Subject: Welding robot arm for our standard cells

We build arc-welding cells for makers of farm trailers and steel frames. We need a floor-mounted, six-axis welding robot arm with its torch, 1,500 a year. We supply the controller and the welding power source.

The arm must reach 2.55 m from its turning axis to the wrist centre and carry 40 kg, because some cells use the same arm with a gripper. Take that as 400 N at the tool flange in any position. Our cells have stations all round, so it must turn 180° each way with no dead sector. It must also work close to its own foot and swing over its head to a station behind. We want at least 150°/s on the three main axes and 220°/s at the wrist. The wire tip should return to a taught seam within 0.5 mm.

Our plinths have three M16 bolts on a 490 mm circle. The fixed base, without mating plugs, must stay within 600 x 750 mm. The complete arm may weigh 500 kg, which is what our hoists allow. The tool flange is ISO 9409-1-100-6-M8.

The controller gives six three-phase motor outputs at 400 V and 24 V DC, and reads positions over a serial line. The arm must still know its position after a night without power. A trapped person must be freed with the motors' power off. We need IP67 against spatter, dust and washing, and ISO 10218-1 applies.

Our fitters work alone on customers' sites. They must be able to change any motor without drawing out the cable harness.

We compare offers on price as well as on these points. Our aim is 25,000 US dollars an arm, without controller and power source.

## Design

## What the reach and the 40 kg ask for

The worst case is the arm stretched out level. The flange then lies 1.095 + √(1.405² + 0.175²) = 2.51 m from the shoulder axis, so the payload alone gives 400 N x 2.51 m = 1.0 kN m. The arm's own weight, estimated at 190 kg beyond the shoulder, brings this to about 3.3 kN m.

At the elbow the payload gives 400 N x 1.416 m = 566 N m. With the upper arm and torch the estimate is 1,225 N m. Every kilogram ahead of the elbow therefore counts twice, at axes 2 and 3.

## Folding over its head, and keeping the wrist light

| Choice | Options | Decision |
|---|---|---|
| Driving the elbow | Parallel link from the shoulder, or a motor at the elbow | Motor at the elbow. Axis 3 travels from -180° to +75°, 255° in all. A parallelogram reaches dead centre within 180° |
| Wrist motors | In the wrist, or in the elbow with shafts through the forearm | In the elbow. Two 4.5 kg motors at 1.27 m would add 112 N m to axis 3, which has none to spare, and would take cables past axis 4 |
| Axis 1 | Motor on the axis, or beside a hollow reducer | Beside it, 160 mm to the rear. The harness rises through the middle |
| Axis 1 stop | Fixed post, or swinging dog | Swinging dog. A fixed 25 mm post and the 40 mm pin at 194 mm radius would stop the arm near 170° |

The links are 175 mm forward and 495 mm up to axis 2, then 1,095 mm, 175 mm up, and 1,270 mm to the wrist centre. The reach is 175 + 1,095 + √(1,270² + 175²) = 2,552 mm.

## Torque and speed at each axis

Rated torque is motor torque x ratio x 0.8, or the reducer's rating where that is lower.

| Axis | Ratio | Static need, N m | Rated / peak, N m | Top speed, °/s | Motor, rpm |
|---|---|---|---|---|---|
| 1 | 141 | none on a level floor | 1,290 / 3,200 | 175 | 4,110 |
| 2 | 161 | about 3,300 | 3,600 / 7,000 | 175 | 4,700 |
| 3 | 141 | about 1,225 | 1,225 / 3,000 | 175 | 4,110 |
| 4 | 91.5 | 54 from payload | 205 / 450 | 250 | 3,810 |
| 5 | 104.8 | 54 from payload | 170 / 420 | 250 | 4,370 |
| 6 | 79.7 | none with the payload on its axis | 80 / 180 | 360 | 4,780 |

The 54 N m is 400 N x 0.135 m. Three motor sizes cover six axes: one of 180 mm, two of 130 mm and three of 90 mm. Fewer kinds serve the price aim.

Bought cycloidal reducers with their own main bearings carry axes 1, 2, 3 and 6, and the left side of axis 5; a ball bearing carries its right side. At the shoulder, thirteen M12 bolts on a 210 mm circle join the lower arm. At about 60 kN each and a friction of 0.15 they hold 13 x 60 x 0.15 x 0.105 = 12.3 kN m, against the 7 kN m peak.

## A slim forearm with two shafts inside

The forearm tapers from 116 to 100 mm with a 5.5 mm wall. Its highest bending stress is near the front bearing, where a 90 mm journal surrounds a 66 mm bore: about 730 N m / 51 cm³ = 14 MPa. Stiffness therefore sets the size. An aluminium tube of equal outside and stiffness would need a wall of 19 mm or more and weigh at least 15% more, so the tube is ductile iron.

Two preloaded taper roller bearings, 67 mm apart, take about 730 N m / 0.067 m = 11 kN each from this moment. The axis 5 shaft is a 40 x 22 mm tube. The axis 6 shaft runs inside it, with a bronze bush to steady it.

The seam tolerance makes play at axis 4 important. Its layshaft sits in an eccentric cage, which is turned to set the last mesh to 0.09 mm of play.

## Gears without tooth grinding

The axis 1 pinion runs at 17 m/s at its pitch circle, and those of axes 5 and 6 at up to 12 m/s. Hardening would distort the teeth, and grinding them afterwards would mean buying in an operation. Their load is low, so the price aim decides: they are hobbed last, from tempered bar. The slower, more heavily loaded gears are hardened.

## Pieces and how they are made

At 1,500 a year, sand-casting patterns pay for the large hollow links.

| Pieces | Material | Process and what it asks |
|---|---|---|
| Base, frame, lower arm, forearm tube, tilt body | Ductile iron | Sand cast round cores; draft, and 3 mm left on the main machined faces |
| Elbow housing, gear cover, wrist housing | Aluminium A356, T6 | Sand cast and machined; light where the lever is long |
| Connector cover, two wrist covers | Aluminium A356 | Gravity die cast; one cover shape fits both sides of the wrist |
| Motor cover | PC-ABS | Injection moulded, 3.5 mm wall; steel sleeves take the screw load |
| Fast gears of axes 1, 5 and 6 | 42CrMo4, tempered | Turned, bores ground, hobbed last |
| Layshaft, axis 4 pinion and gear, wrist spur gears | 16MnCr5 | Hobbed, case-hardened, seats ground |
| Axis 4 wheel | 42CrMo4 | Hobbed; teeth induction-hardened |
| Axis 5 shaft; axis 6 shaft | C45 tube; 42CrMo4 bar | Turned and ground |
| Turning disc, trunnion, tilt shaft, idler pins, cage, cable guide, spacers | C45 | Turned; running seats ground |
| Stop dog; stop pin; limit pins | Wear steel; S355; 42CrMo4 | Laser cut; turned; turned and ground |
| Dog spring | Stainless 304 wire | Coiled |
| Plates, tray, clamps | Sheet steel; hose bracket stainless 304 | Laser cut, bent where needed |
| Torch plate, torch pilot, bearing sleeves | Aluminium 6061-T6 | Plate laser cut and milled; others turned |
| Gaskets | NBR | Die cut |
| Two circuit boards | FR4 | Etched, components placed |

Motors, reducers, mitre gears, bearings, seals, connectors and the torch are bought.

## Stopping a full turn

A pin under the frame carries the dog along until it meets a limit pin at about 182°. A spring then returns the dog to the middle. The soft pin is meant to bend in a crash and be replaced. At yield it takes up 3.8 kN m x 0.87 = 3.3 kJ in bending by 50°, against an estimated 3.6 kJ to absorb. Hardening must give the rest; if a test shows that it doesn't, the pin must be stronger.

## Cables and finding position

Seven cables pass through the 58 mm guide and fill about 29% of its area. Axis 1 twists them by 180° over 0.7 m, or 257° a metre; they are robot cables for 360° a metre. Three continue outside the lower arm to the elbow. No robot cable passes axis 4.

A measurement board in the base reads six resolvers and reports over the serial line. A battery keeps it counting turns. Six buttons on the connector cover release the brakes one at a time.

Motors 1 to 3 carry their own plugs. Motors 4 to 6 plug into a block in the elbow.

## Building and servicing it

1. Fit the dog and cable guide to the base. Bolt reducer 1 into the frame, set both on the base and bolt from below.
2. Add motor 1, reducer 2, motor 2 and the lower arm.
3. Build the forearm and elbow on the bench, then bolt them to the lower arm.
4. Build the wrist and bolt it to the forearm.
5. Draw in the harness, plug in the motors and close the covers. Fit the torch and hose last.

The connector cover draws out with its boards still wired, as each lead has a slack loop.

Motors 2 and 3 take their brakes with them, and the arm would then fall. Before either comes off, two 25 mm pins lock axes 2 and 3, with the lower arm leaning 30° forward and the forearm level. They pass through lugs on the frame and the elbow housing into bores in the lower arm. For twice the static need they take 2 x 3,300 N m / 0.215 m = 31 kN and 2 x 1,225 N m / 0.155 m = 16 kN. The first pin bends most, across a 24 mm gap: 31 kN x 12 mm / 1.53 cm³ = 240 MPa, or 490 MPa if one end sits loose; tempered 42CrMo4 of this size yields at 750 MPa. The pins are turned from bar and come in the arm's kit.

Motors 4 to 6 take their brakes with them too, and no pin holds the wrist. A gripper could then swing down with up to 54 N m, so the tool must first be propped or taken off.

## Check against the brief

| Target | Verdict |
|---|---|
| 1,500 a year | Processes chosen for it; capacity to be tested |
| 2.55 m reach | Met: 2,552 mm |
| 40 kg anywhere | To be tested: axis 3 uses its whole continuous rating and axis 2 3,300 of 3,600 N m, both on estimated weights. These must first be worked out piece by piece; if they are higher, the upper arm must be lightened or the drive that falls short, motor and reducer, enlarged |
| 180° each way | Met: stop at about 182° |
| Close and overhead work | Met by the axis ranges: axes 2 and 3 at 20° and 75° bring the wrist centre to 0.61 m from axis 1, 0.24 m above the floor, and at 0° and -180° to 1.10 m behind axis 1; the hose path is to be tested, and the ranges checked again once the stops of axes 2 and 3 are enlarged |
| 150 and 220°/s | Gearing gives 175 and 250 or more; to be tested loaded, as the controller lowers speed with load and reach. Lifting 3,300 N m at 150°/s takes 10.8 kW from axis 2's 4.4 kW motor; how long it can give that is to be worked out |
| Seam within 0.5 mm | Missed if the load on axis 4 reverses: its last mesh has 0.09 mm of play in the mean, 0.04 mm at the tightest tooth and so about 0.14 mm at the loosest, which alone then gives 0.14 / 102 x 609 mm = 0.84 mm at the tip. A sprung second rim on the axis 4 wheel must take up this play; its spring and width are to be worked out, and it adds cost and friction. The whole arm is still to be tested |
| 500 kg | Specified at 440 kg; the piece sum is nearer 470 kg, which leaves 30 kg for the larger stops and the sprung rim; to be weighed, and the specification corrected |
| Base 600 x 750 mm | Met: about 506 x 671 mm |
| Plinth and tool flange | Met: three M16 on 490 mm; six M8 on 100 mm with a 63 mm recess |
| 400 V, 24 V, serial line | Met in voltage and kind of line; the buyer has yet to confirm the drives' currents, 41 A at peak on axis 2, and the line's protocol |
| Position after a night off | Not shown: 5.2 Ah lasts 12 hours at up to 0.43 A, but the board's draw on battery is still to be worked out |
| Freeing a person | The brakes release with motor power off, but axis 2 or 3 then falls, so the arm must first be slung or propped, and a sign by the buttons must say so. The push needed to turn the other axes is to be measured. The buttons need 24 V and would do nothing with the cabinet dead, so each arm comes with a 24 V, 6 A battery pack, to be kept charged beside it. Its plug takes the place of the cabinet's in the power socket and feeds the buttons' line alone, so a power cut still closes the brakes |
| IP67 | To be tested |
| ISO 10218-1 | To be assessed |
| Motor change, harness in place | Met for all six, but motor 2 weighs 26 kg, so a lone fitter needs a hoist; lock pins hold axes 2 and 3 while a motor and its brake are off, and with a dead motor the hoist must first bring the arm to their holes; no pin holds the wrist, so the tool must be propped or taken off before motor 4, 5 or 6 is; a spare motor 1 comes with its pinion, which is shrunk on |
| 25,000 dollars | Not costed, which must be done before release; served by three motor sizes, unground teeth and shared wrist parts |

Other points stay open. The dampers of axes 2 and 3 are meant for an overrun at manual speed, not a full-speed crash. Even then the loaded arm's weight can press 3,300 N m / 0.215 m = 15 kN on one, and whether it bears that is to be worked out. They and the lugs they meet must be enlarged to stop the loaded arm from full speed, even if the dampers are then scrap; the energy is to be worked out, and a longer stroke may cost some travel. The model that follows has neither these stops nor the sprung rim, and cannot be released until it has both. The concentric shafts couple the wrist axes, which the controller must correct. It must also keep the torch and outside hose clear of the wrist.

design.py (build123d, millimetres) builds the pieces and their assembly, and ends with product, the parts list, where each made piece names the folder of its shop programs. Its other words: bodies: what moves as one, the first standing still; joins: how the copies of a body hold; joints: a tree, each at 0 in the pose drawn; stops: copies that meet at the end of a range; couples: gears, screws, belts and cables; followers: pushed along until they touch; springs: their two ends; cables: drawn only; order: each copy with the way it comes from, and how far; show: about six seconds of the product at work; stands: false if it is held, hung or bolted down; mounted: what a wall, door or bench holds; pushed: stays until it is moved on; yearly: how many are made in a year; spec: the ratings, loads, sizes and flows of such a product; drives: what moves each axis; tools: tool points with their payload. Part 1 of 6:

FILE: design.py
"""Six-axis floor-mounted welding robot: 40 kg payload, 2.55 m reach."""

import math
from dataclasses import dataclass, replace
from functools import cache

from build123d import *


# Each link is drawn in its own frame with the lower arm upright and the forearm level: x forward, y to the left, z up.
FRONT, LEFT, UP = Vector(1, 0, 0), Vector(0, 1, 0), Vector(0, 0, 1)
BACK, RIGHT, DOWN = -FRONT, -LEFT, -UP

# ---------------------------------------------------------------- axes
SHOULDER = (175, 495)  # axis 2: ahead of axis 1, above the floor
LOWER_ARM = 1095
ELBOW_RISE = 175
FOREARM = 1270
FLANGE = 135
POSE = (-10, -32, 35, 0, 87, 0)
RANGES = ((-180, 180), (-90, 150), (-180, 75), (-400, 400), (-125, 120), (-400, 400))
SPEEDS = (175, 175, 175, 250, 250, 360)

# ---------------------------------------------------------------- shop sizes
DRAFT = 1.5
STOCK = 3  # left on cast faces that are machined
LEAD = 0.5  # lead-in on turned edges
SEAT_LEAD = 0.8  # lead-in on milled seats
TIGHT = 0.03  # gear seats stand this much over the bore
HOLLOW_TIGHT = 0.05  # those on the hollow shaft, s6
SNUG = 0.01  # bearing journals, k6
NIP = 0.02  # bearing seats stand this much under the ring, N7
WARM_NIP = 0.1  # the large seats in aluminium stay tight when warm
SHRUNK = TIGHT - SNUG  # the axis 1 pinion's bore stands this much under the motor shaft's size
SLIP = 0.04  # spigots stand this much under the bore
CLOSE = 0.02  # the spigots of motors and reducers, and gears that slide on, have this much play
DOWEL_SLIP = 0.03  # the dowels' holes in the half that is taken off are reamed this much over
SLOT_SLIP, SLOT_TRAVEL = 0.05, 1  # a dowel's slot is milled this much over its size, and this much longer than wide
DOWEL_LENGTH = {5: 16, 6: 16, 8: 20, 10: 24}
SYNC_WIDTH, SYNC_DEPTH = 3, 2  # the notches that line up when an axis stands at zero
CORD = 2.5  # O-rings
HOOD_SHEET, PORT_SHEET, OIL_SHEET = 2, 1, 0.5  # flat gaskets
GASKET, PORT_GASKET, OIL_GASKET = (0.8 * sheet for sheet in (HOOD_SHEET, PORT_SHEET, OIL_SHEET))  # as squeezed
PITCH = {3: 0.5, 4: 0.7, 5: 0.8, 6: 1, 8: 1.25, 10: 1.5, 12: 1.75, 16: 2, 20: 2.5}
CLEARANCE = {3: 3.4, 4: 4.5, 5: 5.5, 6: 6.6, 8: 9, 10: 11, 12: 13.5, 16: 18.5}
CAP_HEAD = {3: 5.5, 4: 7, 5: 8.5, 6: 10, 8: 13, 10: 16, 12: 18, 16: 24}
COUNTERBORE = {3: 6.5, 4: 8, 5: 10, 6: 11, 8: 15, 10: 18, 12: 20, 16: 34}
HEX_KEY = {3: 2.5, 4: 3, 5: 4, 6: 5, 8: 6, 10: 8, 12: 10, 16: 14}
BUTTON_HEAD = {5: (9.5, 2.75, 3), 6: (10.5, 3.3, 4), 8: (14, 4.4, 5)}  # across, high, key
BEARINGS = {"6001": (12, 28, 8), "6002": (15, 32, 9), "6203": (17, 40, 12), "6814": (70, 90, 10), "6907": (35, 55, 10),
            "32918": (90, 125, 23), "HK1010": (10, 14, 10), "HK1516": (15, 21, 16)}  # bore, outside, width
WASHER, SMALL_WASHER = (6.4, 12, 1.6), (5.3, 10, 1)


# ---------------------------------------------------------------- places and features
def sin(degrees):
    return math.sin(math.radians(degrees))


def cos(degrees):
    return math.cos(math.radians(degrees))


def tan(degrees):
    return math.tan(math.radians(degrees))


def polar(radius, angle, centre=(0, 0)):
    return centre[0] + radius * cos(angle), centre[1] + radius * sin(angle)


def evenly(count, first=0):
    return [first + k * 360 / count for k in range(count)]


def on_circle(diameter, angles, centre=(0, 0)):
    return tuple(polar(diameter / 2, angle, centre) for angle in angles)


def corners(width, height, centre=(0, 0)):
    return tuple((centre[0] + u * width / 2, centre[1] + v * height / 2) for u, v in ((-1, -1), (1, -1), (1, 1), (-1, 1)))


def point(way, level, spot=(0, 0)):
    """The point at `level` on the axis of `way`; `spot` holds the other two coordinates in the order x, y, z."""
    xyz = list(spot)
    xyz.insert([abs(v) for v in way].index(1), level)
    return Vector(xyz)


def plane(way, level, spot=(0, 0), turn=0):
    """A plane that looks along `way`, its x axis `turn` degrees from the first of the other two axes toward the second."""
    return Plane(point(way, level, spot), x_dir=point(way, 0, polar(1, turn)), z_dir=way)


def place(way, level, spot=(0, 0), turn=0):
    return plane(way, level, spot, turn).location


@dataclass(frozen=True)
class Hole:
    """Like holes in one face. kind: drill, tap, ream, flat (flat-bottomed), seat (milled or bored out from `cored`), slot (milled, along x), face (a milled ring) or lead (a chamfer alone)."""
    name: str
    kind: str
    places: tuple  # at the mouth, z pointing out
    d: float
    depth: float
    through: bool = False
    cored: float = 0
    fine: float = 0  # pitch of a fine thread
    lead: float = 0

    @property
    def pitch(self):
        return self.fine or PITCH[self.d]

    @property
    def drill(self):
        if self.kind == "tap":
            return round((self.d - self.pitch) / 0.05) * 0.05
        return round(self.d) - (0.2 if self.d < 13 else 0.25) if self.kind == "ream" else self.d

    @property
    def drilled(self):
        """Depth of the drill's full diameter."""
        if self.through or self.kind not in ("tap", "ream"):
            return self.depth
        return self.depth + (2 * self.pitch if self.kind == "tap" else 0.5)

    def within(self, frame):
        return replace(self, places=tuple(frame.inverse() * p for p in self.places))

    def profile(self):
        r, core, over = self.d / 2, self.drill / 2, 4 * STOCK if self.kind == "face" else STOCK + 1
        mouth = [(0, over), (r + self.lead, over), (r + self.lead, 0), (r, -self.lead)] if self.lead else [(0, over), (r, over)]
        if self.through or self.kind not in ("drill", "tap", "ream"):
            return [*mouth, (r, -self.depth - self.through), (0, -self.depth - self.through)]
        step = [(core, -self.depth), (core, -self.drilled)] if self.kind != "drill" else []
        return [*mouth, (r, -self.depth), *step, (0, -self.drilled - core / tan(59))]


def holes(name, kind, way, level, spots, d, depth, **more):
    return Hole(name, kind, tuple(place(way, level, s) for s in spots), d, depth, **more)


def seat(name, way, level, spot, d, depth, cored=0, lead=SEAT_LEAD, through=False):
    return holes(name, "seat", way, level, [spot], d, depth, cored=cored, lead=lead, through=through)


@dataclass(frozen=True)
class Screws:
    """One screwed joint: where the heads bear, and `grip` mm further on the tapped face. Cap screws are class 12.9; those that clamp metal are set with thread locker."""
    name: str
    m: int
    length: int
    places: tuple
    grip: float
    standard: str = "ISO4762"

    def within(self, frame):
        return replace(self, places=tuple(frame.inverse() * p for p in self.places))

    def at(self, height):
        return tuple(p * Pos(0, 0, height) for p in self.places)

    def clear(self, depth=None):
        return Hole(f"{self.name} holes", "drill", self.places, CLEARANCE[self.m], depth or self.grip, True)

    def sunk(self, depth):
        return Hole(f"{self.name} seats", "flat", self.at(depth), COUNTERBORE[self.m], depth)

    def tapped(self, through=0):
        depth = through or math.ceil(self.length - self.grip + 1.6 * PITCH[self.m])
        return Hole(f"{self.name} threads", "tap", self.at(-self.grip), self.m, depth, bool(through))

    def dowels(self, d, *after, out=0):
        """Dowels in the tapped face, each midway between a screw and the next, and `out` further from the joint's middle."""
        face, places = self.at(-self.grip), []
        middle = Edge.make_three_point_arc(*[p.position for p in face[:3]]).arc_center
        for k in after or (0,):
            between = (face[k].position + face[k + 1].position) / 2
            outward = (between - middle).normalized()
            places.append(Plane(between + outward * out, x_dir=outward, z_dir=Plane(face[k]).z_dir).location)
        return Dowels(d, tuple(places))


@dataclass(frozen=True)
class Dowels:
    """Pins that clock a bolted joint; they are pressed into one face, and stand half their length proud of it."""
    d: int
    places: tuple

    @property
    def length(self):
        return DOWEL_LENGTH[self.d]

    def flipped(self):
        """The same pins, pressed into the other half."""
        return replace(self, places=tuple(p * Rot(180, 0, 0) for p in self.places))

    def paired(self):
        """Two pins with no pilot, as the one that centres and the one that clocks."""
        first, second = self.places
        clock = Plane(second.position, x_dir=second.position - first.position, z_dir=Plane(second).z_dir)
        return replace(self, places=(first,)), replace(self, places=(clock.location,))

    def pressed(self):
        return Hole("dowel holes", "ream", self.places, self.d, self.length / 2 + 1)

    def slid(self, through=0):
        return Hole("dowel holes", "ream", self.flipped().places, self.d + DOWEL_SLIP, through or self.length / 2 + 1, bool(through))

    def slotted(self, through=0):
        """A slot that points to what centres the joint, so that the pin only clocks."""
        return Hole("dowel slot", "slot", self.flipped().places, self.d + SLOT_SLIP, (through or self.length / 2) + 0.5)


@dataclass(frozen=True)
class Sync:
    """A sync mark: a notch between two spots in a face that looks along `way`."""
    way: Vector
    level: float
    start: tuple
    end: tuple

    @property
    def floor(self):
        return self.level - sum(self.way) * SYNC_DEPTH


def screws(name, m, length, way, level, spots, grip, standard="ISO4762"):
    return Screws(name, m, length, tuple(place(way, level, s) for s in spots), grip, standard)


def spin(profile, on=Plane.XY, mode=Mode.ADD):
    """Revolves a profile of (radius, height) about the normal of `on`."""
    with BuildSketch(Plane(on.origin, x_dir=on.x_dir, z_dir=-on.y_dir)) as section:
        Polygon(*profile, align=None)
    revolve(section.sketch, Axis(on.origin, on.z_dir), mode=mode)


def boss(way, level, spot, d, depth, draft=DRAFT, mode=Mode.ADD):
    """A round boss whose face, `d` across, lies at `level`; it widens by its draft over `depth` behind."""
    spin([(0, 0), (d / 2, 0), (d / 2 + depth * tan(draft), -depth), (0, -depth)], plane(way, level, spot), mode)


def rod(d, z0, z1, mode=Mode.ADD):
    spin([(0, z0), (d / 2, z0), (d / 2, z1), (0, z1)], mode=mode)


def slab(way, level, outline, height, draft=0, radius=0, mode=Mode.ADD):
    """Extrudes an outline from `level` along `way`."""
    on = plane(way, level)
    with BuildSketch(on) as section:
        Polygon(*[tuple(on.to_local_coords(point(way, level, s)))[:2] for s in outline], align=None)
        if radius:
            fillet(section.vertices(), radius)
    extrude(section.sketch, height, dir=way, taper=draft, mode=mode)


def machine(*features):
    """Cuts the holes and seats."""
    for hole in features:
        with BuildPart(mode=Mode.PRIVATE) as tool:
            if hole.kind == "slot":
                with BuildSketch(Plane.XY.offset(-hole.depth)):
                    SlotCenterToCenter(SLOT_TRAVEL, hole.d)
                extrude(amount=hole.depth + STOCK)
            else:
                spin(hole.profile())
        with Locations(*hole.places):
            add(tool.part, mode=Mode.SUBTRACT)


def mill_slot(way, floor, start, end, width, height):
    """Cuts a slot with round ends between two spots."""
    on = plane(way, floor)
    with BuildSketch(on) as slot:
        a, b = (tuple(on.to_local_coords(point(way, floor, spot)))[:2] for spot in (start, end))
        SlotCenterPoint(((a[0] + b[0]) / 2, (a[1] + b[1]) / 2), b, width)
    extrude(slot.sketch, height, dir=way, mode=Mode.SUBTRACT)


def notch(*marks):
    for mark in marks:
        mill_slot(mark.way, mark.floor, mark.start, mark.end, SYNC_WIDTH, 2 * SYNC_DEPTH)


def sides(way, level, outline, lean=DRAFT):
    """The planes through the edges of a convex outline, leaning in as they go along `way`."""
    points = [point(way, level, s) for s in outline]
    middle, planes = sum(points, Vector()) / len(points), []
    for a, b in zip(points, points[1:] + points[:1]):
        out = (b - a).cross(way).normalized()
        planes.append(Plane(a, z_dir=out * math.copysign(cos(lean), out.dot(a - middle)) + way * sin(lean)))
    return planes


def facet(way, a, b):
    """The plane along `way` through two spots; it looks to the right of the line from a to b."""
    return Plane(point(way, 0, a), z_dir=point(way, 0, (b[1] - a[1], a[0] - b[0])))


def block(planes, radius, wall=0):
    """The solid behind all the planes, its edges rounded; with `wall`, the room inside it."""
    core = Solid.make_box(4000, 4000, 4000, Plane((-2000, -2000, -2000)))
    for face in planes:
        core = core.split(face.offset(-radius), Keep.BOTTOM)
    return core.offset_3d([], radius - wall, kind=Kind.ARC) if radius > wall else core


def stadium(r0, r1, length):
    """Two circles `length` apart and their tangents: the six points of line, arc, line, arc."""
    lean = math.degrees(math.asin((r0 - r1) / length))
    (u0, v0), (u1, v1) = polar(r0, 90 - lean), polar(r1, 90 - lean, (length, 0))
    return (u0, v0), (u1, v1), (length + r1, 0), (u1, -v1), (u0, -v0), (-r0, 0)


def stadium_face(points):
    a, b, c, d, e, f = points
    return Face(Wire([Edge.make_line(a, b), Edge.make_three_point_arc(b, c, d), Edge.make_line(d, e), Edge.make_three_point_arc(e, f, a)]))


@dataclass(frozen=True)
class Teeth:
    """Involute teeth, 20 degrees, from z0 to z1; one tooth is centred on +x. `backlash` is what this gear gives to its mesh."""
    module: float
    count: int
    z0: float
    z1: float
    shift: float = 0
    backlash: float = 0.035

    @property
    def pitch_r(self):
        return self.module * self.count / 2

    @property
    def tip_d(self):
        return 2 * (self.pitch_r + self.module * (1 + self.shift))

    @property
    def root_r(self):
        return self.pitch_r - self.module * (1.25 - self.shift)

    def half_angle(self, radius):
        base = self.pitch_r * cos(20)
        involute = lambda r: math.tan(a := math.acos(min(1, base / r))) - a
        thickness = self.module * (math.pi / 2 + 2 * self.shift * tan(20)) - self.backlash
        return math.degrees(thickness / 2 / self.pitch_r + involute(self.pitch_r) - involute(radius))

    def outline(self):
        tip, root, fillet_r = self.tip_d / 2, self.root_r, 0.25 * self.module
        form = max(root + fillet_r, self.pitch_r * cos(20))
        flank = [(r, self.half_angle(r)) for r in (form, (form + tip) / 2, tip)]
        spread = math.degrees(fillet_r / root)
        foot = [(root, flank[0][1] + spread), (root + 0.4 * (form - root), flank[0][1] + 0.3 * spread)]
        edges = []
        for angle in evenly(self.count):
            rise, fall = ([polar(r, angle + side * a) for r, a in foot + flank] for side in (-1, 1))
            edges += [Edge.make_three_point_arc(*rise[:3]), Edge.make_three_point_arc(*rise[2:]), Edge.make_three_point_arc(rise[4], polar(tip, angle), fall[4]),
                      Edge.make_three_point_arc(*fall[:1:-1]), Edge.make_three_point_arc(*fall[2::-1]),
                      Edge.make_three_point_arc(fall[0], polar(root, angle + 180 / self.count), polar(root, angle + 360 / self.count - foot[0][1]))]
        return Pos(0, 0, self.z0) * Face(Wire(edges))


def centres(a, b):
    return a.pitch_r + b.pitch_r


def meshed(a, b, toward, turn=0):
    """The angle of b's first tooth, where b lies in the direction `toward` from a, and a's first tooth stands at `turn`."""
    return toward + 180 + 180 / b.count - (turn - toward) * a.count / b.count


@dataclass(frozen=True)
class Circlip:
    """DIN 471 on a shaft, DIN 472 in a bore."""
    size: int
    thick: float
    groove: float
    groove_width: float
    band: float

    @property
    def inside(self):
        return self.groove > self.size

    def cut(self, z, on=Plane.XY):
        edge = self.size / 2 + (-1 if self.inside else 1)
        spin([(edge, z), (self.groove / 2, z), (self.groove / 2, z + self.groove_width), (edge, z + self.groove_width)], on, Mode.SUBTRACT)


CLIP_12, CLIP_15, CLIP_28, CLIP_55 = Circlip(12, 1, 11.5, 1.1, 1.8), Circlip(15, 1, 14.3, 1.1, 2.2), Circlip(28, 1.2, 29.4, 1.3, 2.9), Circlip(55, 2, 58, 2.15, 5)
CLIP_40 = Circlip(40, 1.75, 42.5, 1.85, 3.9)
KEY, KEY_FLOOR, KEYWAY = (12, 5, 5), 4.5, (5, 9.8)  # DIN 6885 A 5 x 5 x 12, on 15 mm shafts


@dataclass(frozen=True)
class Turned:
    """A turned piece along z from `start`: each step is (diameter, where it ends), or (diameter, where it ends, diameter there)."""
    start: float
    steps: tuple
    bore: tuple = ()
    teeth: Teeth = None
    keyway: tuple = ()  # width, how far it reaches from the axis, and where a blind one ends
    clip: tuple = ()  # a circlip, and where its groove begins
    key_at: float = 0  # the middle of a keyseat
    run_out: tuple = ()  # a groove in the bore, where a blind keyway ends: diameter and width

    @property
    def end(self):
        return self.steps[-1][1]

    @property
    def keyway_end(self):
        return (*self.keyway, self.end)[2]

    def line(self, inside=False):
        """The outside or the bore as points (radius, z), with its lead-ins."""
        steps, sign, z, points = self.bore if inside else self.steps, -1 if inside else 1, self.start, []
        beyond = 1e3 if inside else 0
        for k, (d, z1, *cone) in enumerate(steps):
            r0, r1 = d / 2, (cone or [d])[0] / 2
            before = (steps[k - 1][2:] or steps[k - 1])[0] / 2 if k else beyond
            after = steps[k + 1][0] / 2 if k + 1 < len(steps) else beyond
            sharp = d == 0 or bool(self.teeth) and d == self.teeth.tip_d
            first = 0 if sharp else min(LEAD, max(sign * (r0 - before), 0) / 2)
            last = 0 if sharp else min(LEAD, max(sign * (r1 - after), 0) / 2)
            points += [(r0 - sign * first, z), (r0, z + first), (r1, z1 - last), (r1 - sign * last, z1)]
            z = z1
        return [p for k, p in enumerate(points) if not k or math.dist(p, points[k - 1]) > 1e-6]


def turn(piece):
    """Revolves a turned piece, with its teeth, keyway, groove and keyseat."""
    gear, outside = piece.teeth, piece.line()
    if gear:
        outside = [(gear.root_r - 0.1 if r == gear.tip_d / 2 else r, z) for r, z in outside]
        extrude(gear.outline(), gear.z1 - gear.z0, dir=UP)
    spin([(0, piece.start), *outside, (0, piece.end)])
    if piece.bore:
        bore = [p for p in piece.line(inside=True) if p[0]]
        spin([(0, bore[0][1]), *bore, (0, bore[-1][1])], mode=Mode.SUBTRACT)
    if piece.keyway:
        width, reach = piece.keyway[:2]
        slab(UP, piece.start, corners(reach, width, (reach / 2, 0)), piece.keyway_end - piece.start, mode=Mode.SUBTRACT)
    if piece.run_out:
        rod(piece.run_out[0], piece.keyway_end, piece.keyway_end + piece.run_out[1], Mode.SUBTRACT)
    if piece.clip:
        piece.clip[0].cut(piece.clip[1])
    if piece.key_at:
        mill_slot(FRONT, KEY_FLOOR, *key_ends(piece.key_at), *KEY[1:])


def key_ends(z):
    return [(0, z + side * (KEY[0] - KEY[1]) / 2) for side in (-1, 1)]


# ---------------------------------------------------------------- bought motors and reducers
@dataclass(frozen=True)
class Motor:
    """A servo motor with brake and resolver: the flange face is z = 0, the shaft points to +z, and the glands of its leads to +x."""
    name: str
    square: int
    length: int
    spigot: float
    bolt_circle: int
    m: int
    flange: int
    shaft: int
    shaft_length: int
    key: tuple  # width, and how far its keyway reaches from the axis
    kg: float
    plugged: bool = True  # its glands sit on a plug

    def screws(self, name, way, level, spot, length):
        return screws(name, self.m, length, way, level + sum(way) * self.flange, on_circle(self.bolt_circle, evenly(4, 45), spot), self.flange)

    def socket(self, side):
        return Vector(self.square / 2 + SOCKET_HEIGHT + MOTOR_PLUG_THICK * self.plugged, side * SOCKET_PITCH / 2, SOCKET_BACK - self.length)

    @property
    def plug_seat(self):
        return place(FRONT, self.square / 2 + SOCKET_PAD, (0, SOCKET_BACK - self.length))

    @property
    def plug_threads(self):
        return MOTOR_PLUG_SCREWS.tapped().within(self.plug_seat.inverse())


SPIGOT_HEIGHT, SOCKET_PAD, SOCKET_HEIGHT, SOCKET_PITCH, SOCKET_BACK, END_CAP = 9, 2, 10, 30, 30, 55
MOTOR_PLUG, MOTOR_PLUG_THICK, MOTOR_PLUG_HEX = (66, 44), 5, 24
PLUG_INSERT, PLUG_INSERT_DEPTH, PLUG_INSERT_PLAY = ((-20, -9), (20, -9), (16, 9), (-16, 9)), 10, 0.2  # its shape keys it
MOTOR_PLUG_SCREWS = screws("Motor plug screw", 4, 12, UP, MOTOR_PLUG_THICK, on_circle(32, (90, 270)), MOTOR_PLUG_THICK)
LARGE_MOTOR = Motor("AC servo motor 180 mm, 4.4 kW continuous, 28 N m at standstill, 55 N m peak, to 5000 rpm, 400 V, with 24 V brake, thermistor and resolver", 180, 245, 114.3, 200, 12, 20, 35, 70, (10, 20.8), 26)
MEDIUM_MOTOR = Motor("AC servo motor 130 mm, 3 kW continuous, 11.5 N m at standstill, 29 N m peak, to 4500 rpm, 400 V, with 24 V brake, thermistor and resolver", 130, 235, 110, 145, 8, 14, 28, 62, (8, 17.3), 14)
SMALL_MOTOR = Motor("AC servo motor 90 mm, 1.1 kW continuous, 2.8 N m at standstill, 7 N m peak, to 5000 rpm, 400 V, with 24 V brake, thermistor and resolver", 90, 185, 80, 100, 6, 10, 16, 35, (5, 10.3), 4.5, False)
KEY_BACK = 6  # the motors' keys are one diameter long, and end this far from the shaft's end
SHAFT_THREAD = holes("centre thread", "tap", UP, SMALL_MOTOR.shaft_length, [(0, 0)], 5, 16)


@dataclass(frozen=True)
class Reducer:
    """A cycloidal reducer with its main bearings: the face of its flange is z = 0. Sizes are (diameter, from, to)."""
    name: str
    ratio: int
    case: tuple
    flange: tuple
    carrier: tuple
    spigot: tuple
    kg: float


REDUCER_1 = Reducer("hollow cycloidal reducer 47:1, 1700 N m, with main bearings", 47, (250, -55, 30), (310, 0, 17), (200, -60, 35), (90, 35, 43), 35)
REDUCER_2 = Reducer("cycloidal reducer 161:1, 3700 N m, with main bearings", 161, (276, -55, 55), (325, 0, 25), (245, -62, 60), (140, 60, 66), 46)
REDUCER_3 = Reducer("cycloidal reducer 141:1, 1225 N m, with main bearings", 141, (178, -35, 40), (220, 0, 22), (166, -40, 45), (90, 45, 50), 14)
REDUCER_5 = Reducer("cycloidal reducer 25:1, 170 N m, with main bearings", 25, (110, -18, 12), (140, 0, 12), (92, -28, 12), (), 3.2)
REDUCER_6 = Reducer("cycloidal reducer 19:1, 80 N m, with an 80 mm cross-roller bearing for 300 N m of tilt", 19, (70, -12, 27), (107, 0, 12), (76, 5, 30), (), 1.9)
PILOT = 20  # length of the main reducers' seats
PLUG_M, PLUG_PITCH, PLUG_LENGTH, PLUG_HEAD = 16, 1.5, 10, 21  # oil plugs, DIN 908
PLUG_SEAT, SAND_SKIM, DIE_SKIM = 22, 1.5, 1  # the spot face for a plug's sealing ring: across, and deep in a sand casting and in a die casting


def plug_holes(name, way, level, spots, depth):
    return holes(name, "tap", way, level, spots, PLUG_M, depth, through=True, fine=PLUG_PITCH)


def plug_seats(plug, depth):
    """Spot faces that take the cast skin off, down to the mouths of the plugs' threads."""
    return Hole(f"seat of {plug.name}", "flat", tuple(p * Pos(0, 0, depth) for p in plug.places), PLUG_SEAT, depth)


# ---------------------------------------------------------------- base
BASE_RIM, BASE_DECK, BASE_TOP, BASE_ROOF, BASE_WALL = 12, 140, 160, 118, 14
BASE_DRUM = ((222, BASE_RIM), (219.5, 100), (206, 124), (205.5, BASE_DECK))
BASE_HUB, BASE_RIBS, RIB_WIDTH, RIB_REACH = 208, 12, 10, 170
FOOT_CIRCLE, FOOT_ANGLES, FOOT_REACH, FOOT_WIDTH, FOOT_HEIGHT, FOOT_HEEL = 490, evenly(3), 273, 76, 37, 224
BOX_BACK, BOX_WIDTH, BOX_TOP, BOX_FLANGE = -285, 336, 185, 16
BOX_SIDE = ((BOX_BACK - 30, -30), (-60, -30), (-150, 130), (-195, BOX_TOP), (BOX_BACK - 30, BOX_TOP))
BOX_WINDOW = corners(284, 130, (0, 99))
GUIDE_BORE, GUIDE_D, GUIDE_TOP, GUIDE_FOOT, GUIDE_SEAT = 58, 70, 330, 76, 128
PILOT_FLOOR = BASE_TOP - (REDUCER_1.spigot[2] - REDUCER_1.spigot[1]) - 1
HOLLOW, GUIDE_RING = GUIDE_D + 4, 158  # the bore of reducer 1, and the height of the O-ring in it
GUIDE_GROOVE = ((HOLLOW - 0.4, GUIDE_RING - 0.7 * CORD), (GUIDE_D, GUIDE_RING + 0.7 * CORD), (HOLLOW - 0.4, GUIDE_RING + 6))
CABLE_GUIDE = Turned(GUIDE_SEAT, ((GUIDE_FOOT + 2 * TIGHT, PILOT_FLOOR - 1), *GUIDE_GROOVE, (GUIDE_D - 0.4, GUIDE_TOP - 40), (GUIDE_D, GUIDE_TOP - 14), (GUIDE_D, GUIDE_TOP, GUIDE_D - 5)),
                     ((GUIDE_BORE + 8, GUIDE_SEAT + 10, GUIDE_BORE), (GUIDE_BORE, GUIDE_TOP - 8), (GUIDE_BORE, GUIDE_TOP, GUIDE_BORE + 3)))  # a cone leads the lip seal on to its track, and both mouths flare for the cables
POWER_D, SIGNAL_CABLE_D, MOTOR_1_CABLE_D, MOTOR_2_CABLE_D, RESOLVER_CABLE_D = 17, 12, 10, 15, 6
GRIP_AT, GRIP_SIZE, GRIP_PITCH = (-30, 135), (24, 88, 12), 72  # two split clamps under the roof hold the harness's fixed end
GRIPS = {"Power": (1, ((-18, POWER_D), (0, MOTOR_1_CABLE_D), (17, MOTOR_2_CABLE_D))),  # side, and each cable's place and size
         "Signal": (-1, ((-20, SIGNAL_CABLE_D), (-4, SIGNAL_CABLE_D), (10, RESOLVER_CABLE_D), (20, RESOLVER_CABLE_D)))}
GRIP_LEVEL = BASE_ROOF - GRIP_SIZE[2]

# The axis 1 stop: the frame's pin takes a swinging dog along until that lies on a limit pin, 2 degrees past either end of the range. The pin then sits in a cradle
# whose ear hooks it, and a spring brings the dog back to the middle when the pin has left
STOP_PIN_AT, STOP_PIN_D = (194, 0), 40
STOP_PATH = STOP_PIN_AT[0] + STOP_PIN_D / 2 + 4  # the box's front is hollowed to this radius
DOG_PIVOT, DOG_LEVEL, DOG_PLAY, DOG_THICK, DOG_SWING = (-254, 0), 187, 0.3, 15, 40
DOG_HUB, DOG_LENGTH, DOG_WIDTH, DOG_NECK, DOG_CRADLE_AT, DOG_CRADLE_R = 52, 80, 48, 27, 50, STOP_PIN_D / 2 + 1
DOG_AXLE, DOG_AXLE_M, DOG_AXLE_HEAD, AXLE_LENGTH, AXLE_THREAD = 20, 16, (30, 14), 30, 22  # a shoulder screw
DOG_AXLE_DEPTH = AXLE_LENGTH - DOG_THICK - 1
DOG_PIN, DOG_PIN_LENGTH, DOG_PIN_DEPTH = 25, 50, 35
LIMIT_PIN = Turned(0, ((DOG_PIN + 0.04, DOG_PIN_LENGTH),))  # ground to twice the reamed hole's tolerance over it
DOG_PINS = tuple(polar((DOG_NECK + DOG_PIN) / 2, side * (DOG_SWING + 90), polar(DOG_CRADLE_AT, side * DOG_SWING, DOG_PIVOT)) for side in (1, -1))
POST_D, POST_NECK, POST_TOP, DOG_POST, BASE_POST = 4, (2.8, 2, 3), 213, (20, 20), (78, 40)  # the neck: across, wide, from the top; each post: left of the pivot, length
BASE_POST_AT = polar(BASE_POST[0], 90, DOG_PIVOT)
SPRING_WIRE, SPRING_D, SPRING_COILS, SPRING_FREE, SPRING_FITTED = 1, 8, 26, 40, BASE_POST[0] - DOG_POST[0] - POST_D  # it pulls with 14 N
SPRING_AT = place(LEFT, DOG_POST[0] + POST_D / 2, (DOG_PIVOT[0], POST_TOP - POST_NECK[2] - POST_NECK[1] / 2))
DOG_PAD, DOG_PAD_LEVEL = corners(66, 148, (-239, 0)), 134  # under the roof
REAR_PADS, REAR_PAD, REAR_PAD_LEVEL = [(-244, side * (BOX_WIDTH / 2 - 3.5)) for side in (1, -1)], (38, 7), 3

EARTH_AT, EARTH_FACE, TERMINAL_THICK, TERMINAL_LENGTH, TERMINAL_AXIS = (22, 154), BOX_BACK + BOX_FLANGE + 2, 1.6, 20, 3.8
EARTH_TERMINAL = place(BACK, EARTH_FACE + 1, EARTH_AT, 270)
FIN_AT, FIN_WIDTH, FIN_HEIGHT, FIN_FOOT, FIN_THICK = (-258, 150), 46, 135, 52, 6
PLATE_THICK = 2

ANCHOR_BOLTS = screws("Anchor bolt", 16, 60, UP, FOOT_HEIGHT - 2, on_circle(FOOT_CIRCLE, FOOT_ANGLES), FOOT_HEIGHT - 2)
CARRIER_BOLTS = screws("Carrier bolt", 12, 55, DOWN, BASE_ROOF + 2, on_circle(160, evenly(12, 15)), BASE_TOP - BASE_ROOF - 2)
PLATE_SCREWS = screws("Bottom screw", 5, 10, DOWN, BASE_RIM - PLATE_THICK, on_circle(428, (30, 90, -30, -90)) + corners(90, 320, (-230, 0)), PLATE_THICK, "ISO7380")
FIN_SCREWS = screws("Fin screw", 6, 16, UP, BOX_TOP + FIN_THICK, [(FIN_AT[0] + 2, FIN_AT[1] - v) for v in (26, 42)], FIN_THICK)
EARTH_SCREW = screws("Earth screw", 6, 12, BACK, EARTH_FACE + 1 - TERMINAL_THICK, [EARTH_AT], TERMINAL_THICK)
GRIP_SCREWS = screws("Cable clamp screw", 6, 35, DOWN, GRIP_LEVEL - GRIP_SIZE[2], [s for side, _ in GRIPS.values() for s in on_circle(GRIP_PITCH, (90, 270), (GRIP_AT[0], side * GRIP_AT[1]))], 2 * GRIP_SIZE[2])
CARRIER_DOWEL = CARRIER_BOLTS.dowels(10)
SYNC_1, SYNC_1_LUG, SYNC_1_LEVEL = 90, corners(18, 18, (0, 162)), 176  # the direction of the axis 1 marks, and the lug on the deck that carries one
BASE_SYNC = Sync(UP, SYNC_1_LEVEL, polar(152, SYNC_1), polar(172, SYNC_1))

# connector cover, at the rear of the base
HOOD_FRONT = BOX_BACK - GASKET
HOOD_BACK, HOOD_WALL, HOOD_LUG, HOOD_VISOR, HOOD_DRAFT = -368, 5, 10, 30, 2
HOOD_MIDDLE, HOOD_NOTCH = 99, 16
HOOD_OUTLINE = corners(334, 168, (0, HOOD_MIDDLE))
HOOD_SCREWS = screws("Hood screw", 6, 20, BACK, HOOD_FRONT - HOOD_LUG, corners(312, 132, (0, 95)) + ((0, 24), (0, 174)), HOOD_LUG + GASKET)
PORT_SIZE, PORT_WINDOW, PORT_SCREWS, PORT_EAR = (94, 48), (66, 34), (52, 52), 12
POWER_PORT, SPARE_PORT, OPTION_PORT, SIGNAL_PORT = (96, 74), (-8, 74), (82, 140), (-112, 74)
OPTION_PLATE, OPTION_SCREWS = ((-62, 0), (-46, -24), (46, -24), (62, 0), (46, 24), (-46, 24)), 102
HOOD_CHIN, HOOD_RIBS, HOOD_RIB = 27, (-145, -80, -11, 11, 80, 145), 6  # its underside stands back to this height, between ribs
BEZEL_AT, BEZEL, BEZEL_RIM, BEZEL_HEIGHT = (-75, 136), (136, 46), 5, 3
BUTTONS = tuple((BEZEL_AT[0] + u, BEZEL_AT[1]) for u in (46, 28, 10, -10, -28, -46))
BUTTON_M, BUTTON_PITCH, BUTTON_DEPTH, SIGNAL_D = 12, 1, 18, 30
POWER_SCREWS = screws("Power socket screw", 4, 10, BACK, HOOD_BACK - 5, corners(*PORT_SCREWS, POWER_PORT), 5)
BLANK_SCREWS = screws("Blank screw", 4, 8, BACK, HOOD_BACK - PORT_GASKET - PLATE_THICK, corners(*PORT_SCREWS, SPARE_PORT) + on_circle(OPTION_SCREWS, (0, 180), OPTION_PORT), PORT_GASKET + PLATE_THICK)
SIGNAL_SCREWS = screws("Signal socket screw", 3, 8, BACK, HOOD_BACK - 3, corners(30, 30, SIGNAL_PORT), 3)
BOARD_THICK, BOARD_CORNER, STANDOFF = 1.6, 2, 10
BRAKE_BOARD, BRAKE_BOARD_AT, BRAKE_BOARD_LEVEL, BRAKE_BOARD_HOLES = (132, 50), (BEZEL_AT[0], 130), -341, (122, 36)
BRAKE_BOARD_SCREWS = screws("Brake board screw", 3, 8, FRONT, BRAKE_BOARD_LEVEL + BOARD_THICK, corners(*BRAKE_BOARD_HOLES, BRAKE_BOARD_AT), BOARD_THICK)
PORT_BOSS, PORT_BOSS_HEIGHT = 9, 12  # they keep the ports' threads blind
TRAY_FLOOR, TRAY_THICK, TRAY_FRONT, TRAY_WIDTH, TRAY_TOP = 40, 1.5, -185, 264, 56  # the tray comes out with the cover
TRAY_SCREWS = screws("Tray screw", 4, 10, FRONT, BRAKE_BOARD_LEVEL + TRAY_THICK, ((-76, 49), (76, 49)), TRAY_THICK)
SMB, SMB_AT, SMB_HOLES = (100, 160), (-240, -48), (90, 150)  # serial measurement board
SMB_LEVEL = TRAY_FLOOR + STANDOFF
SMB_SCREWS = screws("Board screw", 3, 6, UP, SMB_LEVEL + BOARD_THICK, corners(*SMB_HOLES, SMB_AT), BOARD_THICK)
SMB_PLUGS = {"controller": (-36, -42), "battery": (-36, 42), "axis 1": (36, 40), "axis 2": (36, 12), "axes 3 to 6": (36, -32)}  # on the board
BRAKE_PLUGS = {"supply": (22, -10), "axes 3 to 6": (-22, -10)}
BOARD_PLUG = 8
BATTERY, BATTERY_AT, BATTERY_LUG = (70, 40, 22), (-240, 104), 3
BATTERY_PLACE = place(UP, TRAY_FLOOR + TRAY_THICK, BATTERY_AT)
BATTERY_SCREWS = screws("Battery screw", 3, 8, UP, SMB_LEVEL + BATTERY_LUG, on_circle(86, (0, 180), BATTERY_AT), BATTERY_LUG)

# ---------------------------------------------------------------- turning frame
COLLAR_LEVEL = 195
COLLAR = ((165, COLLAR_LEVEL), (165, 285), (150, 306), (100, 318), (0, 322))
CENTRE_TEETH, PINION_1_TEETH = Teeth(2, 120, 266, 288, backlash=0.04), Teeth(2, 40, 264, 290, backlash=0.04)
MOTOR_1_AT, MOTOR_1_LEVEL = (-centres(CENTRE_TEETH, PINION_1_TEETH), 0), 338
POCKET_SIDE, POCKET_WIDTH = ((-229, 370), (-229, 268), (-206, 250), (-120, 250), (-86, 300), (-86, 370)), 136
GEAR_ROOM, GEAR_ROOF, GEAR_FLOOR, PINION_ROOM = 276, 296, 260, 98
GUIDE_SEAL = (GUIDE_D, 85, 8)
CENTRE_PILOT, CENTRE_WEB = 90, 10
CENTRE_GEAR = Turned(CENTRE_TEETH.z0, ((CENTRE_TEETH.tip_d, CENTRE_TEETH.z1),), ((CENTRE_PILOT, CENTRE_TEETH.z0 + CENTRE_WEB), (210, CENTRE_TEETH.z1)), CENTRE_TEETH)
PINION_1 = Turned(PINION_1_TEETH.z0, ((PINION_1_TEETH.tip_d, PINION_1_TEETH.z1), (46, 324)), ((MEDIUM_MOTOR.shaft - SHRUNK, 324),), PINION_1_TEETH, MEDIUM_MOTOR.key)
DRUM_R, DRUM_HALF, MOTOR_2_LEVEL, REDUCER_2_LEVEL, DRUM_WALL, MOTOR_2_WALL = 178, 45, 78, -45, 16, 20
WEB_SIDE = ((-62, 290), (140, 236), (232, 278), (338, 425), (50, 620), (-62, 468))
LUG_SIDE, LUG_LEVEL = ((-58, 290), (140, 240), (207, 268), (196, 345), (28, 430), (-58, 396)), -68  # the axis 2 dampers meet its ends
SKIRT_SIDE, SKIRT_LEVEL = ((-58, 290), (100, 290), (85, 345), (-58, 345)), -100
EYE_SIDE, EYE_HOLE, EYE_WIDTH = ((-18, 520), (150, 560), (150, 669), (14, 664), (-14, 638)), ((2, 570), (34, 606), (34, 646), (2, 636)), 22
MARK_SIDE, MARK_WIDTH = corners(30, 40, (SHOULDER[0], 667)), 30
RIM_LUGS, RIM_LUG, RIM_LUG_LEVEL = on_circle(314, (-9, 80), SHOULDER), (28, 28), 63
FRAME_SYNCS = (Sync(DOWN, COLLAR_LEVEL, polar(158, SYNC_1), polar(170, SYNC_1)), Sync(UP, MARK_SIDE[2][1], (SHOULDER[0], -MARK_WIDTH / 2 - 2), (SHOULDER[0], MARK_WIDTH / 2 + 2)))
TIE_SIDE, TIE_EDGE = corners(80, 13, (-140, 262)), ((-174, 62), (-110, 126))  # the ribs from the motor's pocket to the collar: x, z and x, y
CABLE_BOX, CABLE_BOX_LEVEL = ((-62, 304), (104, 304), (8, 452), (8, 470), (-62, 470)), 75
CABLE_ROOM = ((-44, 336), (54, 336), (54, 352), (2, 432), (-44, 432))
CABLE_PLATE, CABLE_PLATE_THICK = ((-58, 326), (78, 326), (78, 340), (4, 454), (4, 464), (-58, 464)), 15  # thick enough to keep the gland's threads blind
CABLE_PLATE_LEVEL = CABLE_BOX_LEVEL + OIL_GASKET + CABLE_PLATE_THICK
BIG_GLAND_AT, SMALL_GLAND_AT, GLAND_D, GLAND_BORE, GLAND_CIRCLE, GLAND_FLANGE = (-19, 408), (24, 355), 72, 36, 61, 6
GLAND_HOLE, GLAND_SPIGOT, GLAND_ANGLES, SMALL_GLAND_M, SMALL_GLAND_BORE = 42, 8, evenly(6, 30), 36, 28
STOP_PIN_END, STOP_PIN_LEVEL, STOP_PIN_FLOOR, STOP_PIN_BOSS = 150, 251, 300, 80
# The stop pin stands in its socket with its whole shank; the thread only keeps it in. In a crash it bends over the dog's upper edge, with 3.8 kN m and more,
# and stays on it for over 50 degrees: that takes up the 3.6 kJ of the loaded arm at full reach and speed
STOP_PIN = Turned(STOP_PIN_END, ((STOP_PIN_D - SLIP, STOP_PIN_FLOOR), (9.5, STOP_PIN_FLOOR + 4), (12, STOP_PIN_FLOOR + 16)))
STOP_PIN_M = STOP_PIN.steps[-1][0]
STOP_PIN_FLATS, STOP_PIN_FLAT_LENGTH = 36, 10
CLAMP_PITCH, CLAMP_WIDTH, CLAMP_INSIDE, CLAMP_RISE, CLAMP_THICK, CLAMP_BOSS = 80, 22, 48, 18, 2, 22
COLLAR_CLAMP_AT, COLLAR_CLAMP_LEVEL = (36, 262), -172

CENTRE_SCREWS = screws("Centre gear screw", 6, 16, UP, CENTRE_TEETH.z0 + CENTRE_WEB, on_circle(110, evenly(8)), CENTRE_WEB)
COLLAR_BOLTS = screws("Collar bolt", 12, 35, DOWN, COLLAR_LEVEL - REDUCER_1.flange[2], on_circle(284, evenly(16, 11.25)), REDUCER_1.flange[2])
MOTOR_1_SCREWS = MEDIUM_MOTOR.screws("Motor 1 screw", UP, MOTOR_1_LEVEL, MOTOR_1_AT, 30)
MOTOR_2_SCREWS = LARGE_MOTOR.screws("Motor 2 screw", LEFT, MOTOR_2_LEVEL, SHOULDER, 35)
SHOULDER_BOLTS = screws("Shoulder bolt", 12, 45, RIGHT, REDUCER_2_LEVEL - REDUCER_2.flange[2], on_circle(302, evenly(16, 11.25), SHOULDER), REDUCER_2.flange[2])
CABLE_PLATE_SCREWS = screws("Cable plate screw", 5, 25, LEFT, CABLE_PLATE_LEVEL, ((-51, 333), (69, 334), (-48, 454), (-4, 454)), CABLE_PLATE_THICK + OIL_GASKET)
FRAME_GLAND_SCREWS = screws("Frame gland screw", 5, 14, LEFT, CABLE_PLATE_LEVEL + GLAND_FLANGE, on_circle(GLAND_CIRCLE, GLAND_ANGLES, BIG_GLAND_AT), GLAND_FLANGE)

COLLAR_CLAMP_SCREWS = screws("Collar clamp screw", 6, 12, RIGHT, COLLAR_CLAMP_LEVEL - CLAMP_THICK, on_circle(CLAMP_PITCH, (90, 270), COLLAR_CLAMP_AT), CLAMP_THICK)
SHOULDER_PLUGS = plug_holes("axis 2 oil plugs", LEFT, MOTOR_2_LEVEL, on_circle(226, (90, 270), SHOULDER), 24)
COLLAR_DOWEL, SHOULDER_DOWEL = COLLAR_BOLTS.dowels(10).flipped(), SHOULDER_BOLTS.dowels(10).flipped()  # pressed into the reducers' flanges
# Axis 1 is filled through the pocket's plug until oil runs out of it, which is half way up the teeth; it is drawn off by a hose through the collar's plug.
COLLAR_PLUG, POCKET_PLUG = plug_holes("axis 1 drain", LEFT, 170 - SAND_SKIM, [(0, 264)], 28 - SAND_SKIM), plug_holes("axis 1 filler and level plug", LEFT, 73 - SAND_SKIM, [(MOTOR_1_AT[0], 288)], 26 - SAND_SKIM)
COLLAR_PLUG_SEAT, POCKET_PLUG_SEAT = (plug_seats(plug, SAND_SKIM) for plug in (COLLAR_PLUG, POCKET_PLUG))
FRAME_BOSSES = holes("user threads", "tap", LEFT, 60, ((-25, 494), (50, 603)), 8, 12)

# ---------------------------------------------------------------- lower arm (origin on axis 2, z toward axis 3)
ARM_R0, ARM_R1, ARM_WALL, ARM_PARTING, ARM_EDGE = 137, 105, 7.5, -165, 14
ARM_LEVELS = ((-226, -247, 26), (-198, -219, 1.5), (ARM_PARTING, ARM_PARTING, 0), (-104, -150, 1.8), (-58, -136, 45))  # y at axis 2, y at axis 3, inset
DAMPER_D, DAMPER_THICK, DAMPER_FLOOR = 44, 18, 6
DAMPER_SPIGOT, DAMPER_PLAY = (24, 5), 0.15  # its steel core sits in the arm and takes the blow
SYNC_BOSS = 40
CAP_AT, CAP_LEVEL, CAP_D, CAP_HOLE = (ARM_PARTING, 335), 128.5, 56, 25  # on the front edge


@dataclass(frozen=True)
class ArmEnd:
    """One end of the lower arm; angles count from +x toward +z."""
    name: str
    z: float
    face: float  # y of the joint face
    face_d: float
    pilot: float
    relief: float  # radius of the step that clears the next link
    m: int
    length: int
    grip: float
    circle: float
    outer_angles: tuple
    hidden_angles: tuple
    groove: float  # width of the horseshoe
    rim: float  # y of the rim round the horseshoe
    window: tuple  # distance from the axis, across, along
    damper_level: float
    damper_r: float
    damper_angle: float

    @property
    def centre(self):
        return 0, self.z

    @property
    def inward(self):
        return -90 if self.z else 90

    @property
    def bolts(self):
        angles = [self.inward + a for a in self.hidden_angles] + [self.inward + side * a for a in self.outer_angles for side in (1, -1) if a < 180 or side > 0]
        return screws(f"{self.name} arm bolt", self.m, self.length, RIGHT, self.face - self.grip, on_circle(self.circle, angles, self.centre), self.grip)

    @property
    def dowel(self):
        return self.bolts.dowels(self.m - 2, len(self.hidden_angles) - 1)

    @property
    def sync(self):
        return Sync(LEFT, self.damper_level, *[polar(self.damper_r - back, self.inward, self.centre) for back in (0, SYNC_BOSS / 2 + 2)])

    @property
    def window_at(self):
        return polar(self.window[0], self.inward, self.centre)

    @property
    def dampers(self):
        return on_circle(2 * self.damper_r, [self.inward + side * self.damper_angle for side in (1, -1)], self.centre)

    @property
    def damper_screws(self):
        return screws(f"{self.name} damper screw", 8, 20, LEFT, self.damper_level + DAMPER_FLOOR, self.dampers, DAMPER_FLOOR + DAMPER_SPIGOT[1])


LOWER_END = ArmEnd("Lower", 0, REDUCER_2_LEVEL - REDUCER_2.carrier[2], 250, REDUCER_2.spigot[0], 184, 12, 55, 35, 210, (80, 100, 120, 140, 160), (-20, 0, 20), 32, -184, (100, 134, 44), -70, 215, 15)
REDUCER_3_LEVEL = -95
UPPER_END = ArmEnd("Upper", LOWER_ARM, REDUCER_3_LEVEL - REDUCER_3.carrier[2], 190, REDUCER_3.spigot[0], 196, 10, 45, 28, 144, (67.5, 90, 112.5, 135, 157.5, 180), (-22.5, 0, 22.5), 30, -204, (75, 96, 44), -140, 155, 21)
ARM_ENDS = (LOWER_END, UPPER_END)
# Two 25 mm pins from the arm's kit lock axes 2 and 3 while a motor is off. Their holes meet when the lower arm leans forward by LOCK_TILT and the forearm is level
LOCK_HOLE, LOCK_DEPTH, LOCK_TILT = 25.5, 36, 30
FRAME_LOCK_AT, ELBOW_LOCK_AT = polar(LOWER_END.damper_r, LOWER_END.inward - LOCK_TILT, SHOULDER), polar(UPPER_END.damper_r, UPPER_END.inward - LOCK_TILT)
FRAME_LOCK_SIDE, FRAME_LOCK_LEVELS = (*on_circle(320, (75, 45), SHOULDER), *on_circle(490, (53, 67), SHOULDER)), (4, -46)  # clear of the dampers' path
ELBOW_LOCK_SIDE = (*on_circle(236, (-105, -135)), *on_circle(364, (-129, -111)))
ARM_CLAMPS = ((-244, (0, 152), 0), (-258, (20, 915), -38))  # y, centre, angle
ARM_BOSSES = ((-246, (40, 205)), (-246, (-40, 205)), (-250, (54, 476)), (-250, (-54, 476)), (-256, (60, 792)))
ARM_CLAMP_SCREWS = Screws("Arm clamp screw", 6, 12, tuple(place(RIGHT, y - CLAMP_THICK, s) for y, at, angle in ARM_CLAMPS for s in on_circle(CLAMP_PITCH, (angle, angle + 180), at)), CLAMP_THICK)

# ---------------------------------------------------------------- elbow (origin on axis 3, x along the forearm)
AXIS_4 = (0, ELBOW_RISE)
ELBOW_PARTING, ELBOW_LEFT, ELBOW_WALL, ELBOW_EDGE, ELBOW_CROWN = -50, 215, 8, 14, 3.5
GEAR_FACE, MOTOR_WALL, MOTOR_WALL_THICK, MOTOR_3_LEVEL = 185, 100, 15, -29
UPPER_SIDE = ((-177, 97), (-177, 192), (-131, 308), (-100, 331), (260, 324), (260, 60), (-143, 60))
LOWER_SIDE = ((-156, 90), (-98, -102), (0, -128), (116, -128), (138, 70), (138, 170), (-100, 170))
RIGHT_WALL = ((-137, -89), (GEAR_FACE, -120))  # x, y
REAR_BEVEL = ((-177, -50), (-137, -90))  # x, y
TOP_BEVEL, LEFT_BEVEL = ((-58, 331), (-120, 250)), 28  # y, z
BULGE_SIDE, BULGE_LEFT = ((-146, 66), (-98, -88), (0, -108), (120, -108), (120, 160)), 250
BULGE_FRONT = ((96, 213), (48, BULGE_LEFT))  # x, y
GEAR_CASE = ((-120, 110), (-60, 42), (110, 42), (ELBOW_LEFT, 160), (ELBOW_LEFT, 282), (186, 311), (-58, 326), (-120, 248))  # y, z at the gear face
GEAR_CASE_MIDDLE = (40, 184)
SEAM_X, SEAM_ANGLE, LIP_DEPTH = -72, 39, 16
SEAM = Plane((SEAM_X, 0, 0), x_dir=(-sin(SEAM_ANGLE), -cos(SEAM_ANGLE), 0), z_dir=(-cos(SEAM_ANGLE), sin(SEAM_ANGLE), 0))
COVER_WALL, COVER_POCKET = 3.5, 22
COVER_SPOTS = ((204, 264), (204, 175), (204, 70), (204, -68), (90, 309), (80, -108), (-72, 276), (-72, 168), (-70, 44), (-30, -72))  # y, z
LIMITER = (CLEARANCE[6], 9, GASKET + COVER_WALL)  # steel sleeves through cover and gasket take the screws' load
COVER_GRIP = LIMITER[2] + WASHER[2]
COVER_SCREWS = Screws("Cover screw", 6, 16, tuple(SEAM.location * Pos(-y / cos(SEAM_ANGLE), z, COVER_GRIP) for y, z in COVER_SPOTS), COVER_GRIP)
HUB_3_D, POT_D, POT_WALL, POT_BOSS = 228, 204, 13, (20, 21)  # the floor that motor 3 stands on is this thick, and has a boss under each screw
HUB_WEB, HUB_WEB_LEVEL = ((85, -15), (135, -15), (135, 108), (97, 108), (35, 85)), -31  # it ties the hub to the motor wall and the front wall
LUG_3, LUG_3_LEVEL = (*on_circle(256, (56, 19)), *on_circle(356, (19, 56))), -136  # the axis 3 dampers meet its ends
SYNC_LUG, SYNC_LUG_LEVEL = corners(22, 16, (0, -131)), -116
ELBOW_SYNC = Sync(RIGHT, SYNC_LUG_LEVEL, (0, -128), (0, -142))
ELBOW_GLAND_AT, ELBOW_GLAND_LEVEL = (120, -18), 140
BRACKET_X, BRACKET_LEVEL, BRACKET_WIDTH, BRACKET_THICK, BRACKET_FOOT, BRACKET_KNEE, RAIL_LEVEL = -62, -102, 60, 4, 160, 300, 340
RAIL_FRONT, RAIL_LEFT, RAIL_WING, RAIL_POST = 330, 2, (100, 60), (150, -42)
HOLDERS, HOSE_Y, HOSE_D, HOLDER_RISE = (BRACKET_X, 285), -26, 42, 48
BUFFER_AT, BUFFER_LENGTH = (215, 38), 200
JUNCTION_AT, JUNCTION = (143, 146), (40, 88, 60)  # the harness's plug block
MOTOR_PLUGS, HARNESS_PLUGS, HARNESS_PLUG_LEVEL = corners(38, 30), (0, -29, 29), 18  # on its face and along its underside
LEAD_PLUG, LEAD_PLUG_M, LEAD_PLUG_THREAD = (22, 40), 18, 10

# gears in the elbow
PINION_4_TEETH, GEAR_4_TEETH = Teeth(1, 13, 157, 172, 0.35), Teeth(1, 140, 158, 170, -0.35)
SHAFT_4_TEETH, WHEEL_4_TEETH = Teeth(1.5, 16, 187, 221, 0.35, 0.045), Teeth(1.5, 136, 188, 220, -0.35, 0.045)  # 1080 MPa on the flanks at peak torque
GEAR_6_TEETH, GEAR_5_TEETH = Teeth(1.5, 65, 126, 138), Teeth(1.5, 65, 143, 155)
PINION_6_TEETH, PINION_5_TEETH = (Teeth(1.5, 31, gear.z0 - 1, gear.z1 + 1) for gear in (GEAR_6_TEETH, GEAR_5_TEETH))
MOTOR_ANGLES = (67, 45, -45)  # motor 4 from the layshaft; motors 5 and 6 from axis 4
LAYSHAFT_AT = polar(centres(SHAFT_4_TEETH, WHEEL_4_TEETH), 0, AXIS_4)
WRIST_MOTORS_AT = (polar(centres(PINION_4_TEETH, GEAR_4_TEETH), MOTOR_ANGLES[0], LAYSHAFT_AT), *on_circle(2 * centres(GEAR_5_TEETH, PINION_5_TEETH), MOTOR_ANGLES[1:], AXIS_4))
LAY_RING, NEEDLES = (17, 24, 1.5), BEARINGS["HK1516"]  # a support ring, DIN 988, lies between the teeth and the ball bearing
LAY_SHOULDER = SHAFT_4_TEETH.z0 - LAY_RING[2]
LAY_REAR, LAY_FRONT = LAY_SHOULDER - BEARINGS["6203"][2], SHAFT_4_TEETH.z1 + 2  # where the bearings begin
LAYSHAFT = Turned(GEAR_4_TEETH.z0, ((15 + TIGHT, LAY_REAR + LEAD), (17 + SNUG, SHAFT_4_TEETH.z0), (SHAFT_4_TEETH.tip_d, SHAFT_4_TEETH.z1), (NEEDLES[0], LAY_FRONT + NEEDLES[2] + 1)), teeth=SHAFT_4_TEETH, key_at=166)
GEAR_4 = Turned(GEAR_4_TEETH.z0, ((GEAR_4_TEETH.tip_d, GEAR_4_TEETH.z1), (23, LAY_REAR)), ((15, LAY_REAR),), GEAR_4_TEETH, KEYWAY)

# The layshaft runs in a cage whose spigot is eccentric. Turned in its slots, the cage sets the last mesh of axis 4 to 0.09 of play in the mean,
# which leaves 0.04 or more at the tightest tooth
CAGE_D, CAGE_THROW, CAGE_FLANGE, CAGE_CIRCLE, CAGE_SLOT, CAGE_WINDOW = 50, 0.6, 80, 66, (13, 6), -7
CAGE_BACK, CAGE_FACE, CAGE_END = WHEEL_4_TEETH.z1 + 2, 228, 243
CAGE_LIP = 3  # behind the ball bearing, for the circlip that keeps the layshaft in
CAGE = Turned(LAY_REAR - CAGE_LIP, ((CAGE_D, CAGE_BACK), (CAGE_FLANGE, CAGE_FACE), (CAGE_D + 3, CAGE_END)), ((BEARINGS["6203"][1] - NIP, LAY_SHOULDER), (32, CAGE_BACK), (NEEDLES[1] - NIP, CAGE_END)),
              clip=(CLIP_40, LAY_REAR - CLIP_40.groove_width))
CAGE_AT = polar(CAGE_THROW, 90, LAYSHAFT_AT)
CAGE_SCREWS = screws("Cage screw", 5, 20, BACK, CAGE_BACK - SMALL_WASHER[2], on_circle(CAGE_CIRCLE, (90, 270), CAGE_AT), CAGE_FACE - CAGE_BACK + SMALL_WASHER[2])

PINION_BACK, PINION_HUB, KEYWAY_RUN_OUT, MOTOR_SHAFT_END = MOTOR_WALL + SPIGOT_HEIGHT + 3, 28, (22, 4), MOTOR_WALL + SMALL_MOTOR.shaft_length


def motor_pinion(teeth, *hub, journal=()):
    """It slides over the motor's key until the floor of its bore meets the shaft's end, where a screw holds it. The keyway ends in a groove that takes the chips"""
    steps = (*hub, (teeth.tip_d, teeth.z1), *journal)
    return Turned(PINION_BACK, steps, ((SMALL_MOTOR.shaft + SNUG + CLOSE, MOTOR_SHAFT_END), (0, steps[-1][1])), teeth, (*SMALL_MOTOR.key, MOTOR_SHAFT_END - KEY_BACK + 1), run_out=KEYWAY_RUN_OUT)


# The axis 4 pinion's far end runs in needles in a boss of the gear cover, so that its teeth lie between two bearings
TIP_NEEDLES, TIP_BOSS, TIP_ROOM = BEARINGS["HK1010"], 30, (11, 19)
TIP_NEEDLES_AT = GEAR_FACE + 1
PINIONS = {4: motor_pinion(PINION_4_TEETH, (PINION_HUB, MOTOR_SHAFT_END + 5), (11, PINION_4_TEETH.z0), journal=[(TIP_NEEDLES[0], TIP_NEEDLES_AT + TIP_NEEDLES[2] - 1)]),
           5: motor_pinion(PINION_5_TEETH, (PINION_HUB, PINION_5_TEETH.z0)), 6: motor_pinion(PINION_6_TEETH, (PINION_HUB, PINION_6_TEETH.z0))}
PINION_SCREWS = {axis: screws(f"Pinion {axis} screw", SHAFT_THREAD.d, length, UP, PINIONS[axis].end, [(0, 0)], PINIONS[axis].end - MOTOR_SHAFT_END) for axis, length in ((4, 70), (5, 35), (6, 16))}
INNER_SEAT, OUTER_SEAT = 10, 34  # the gears' seats on the two shafts in the forearm
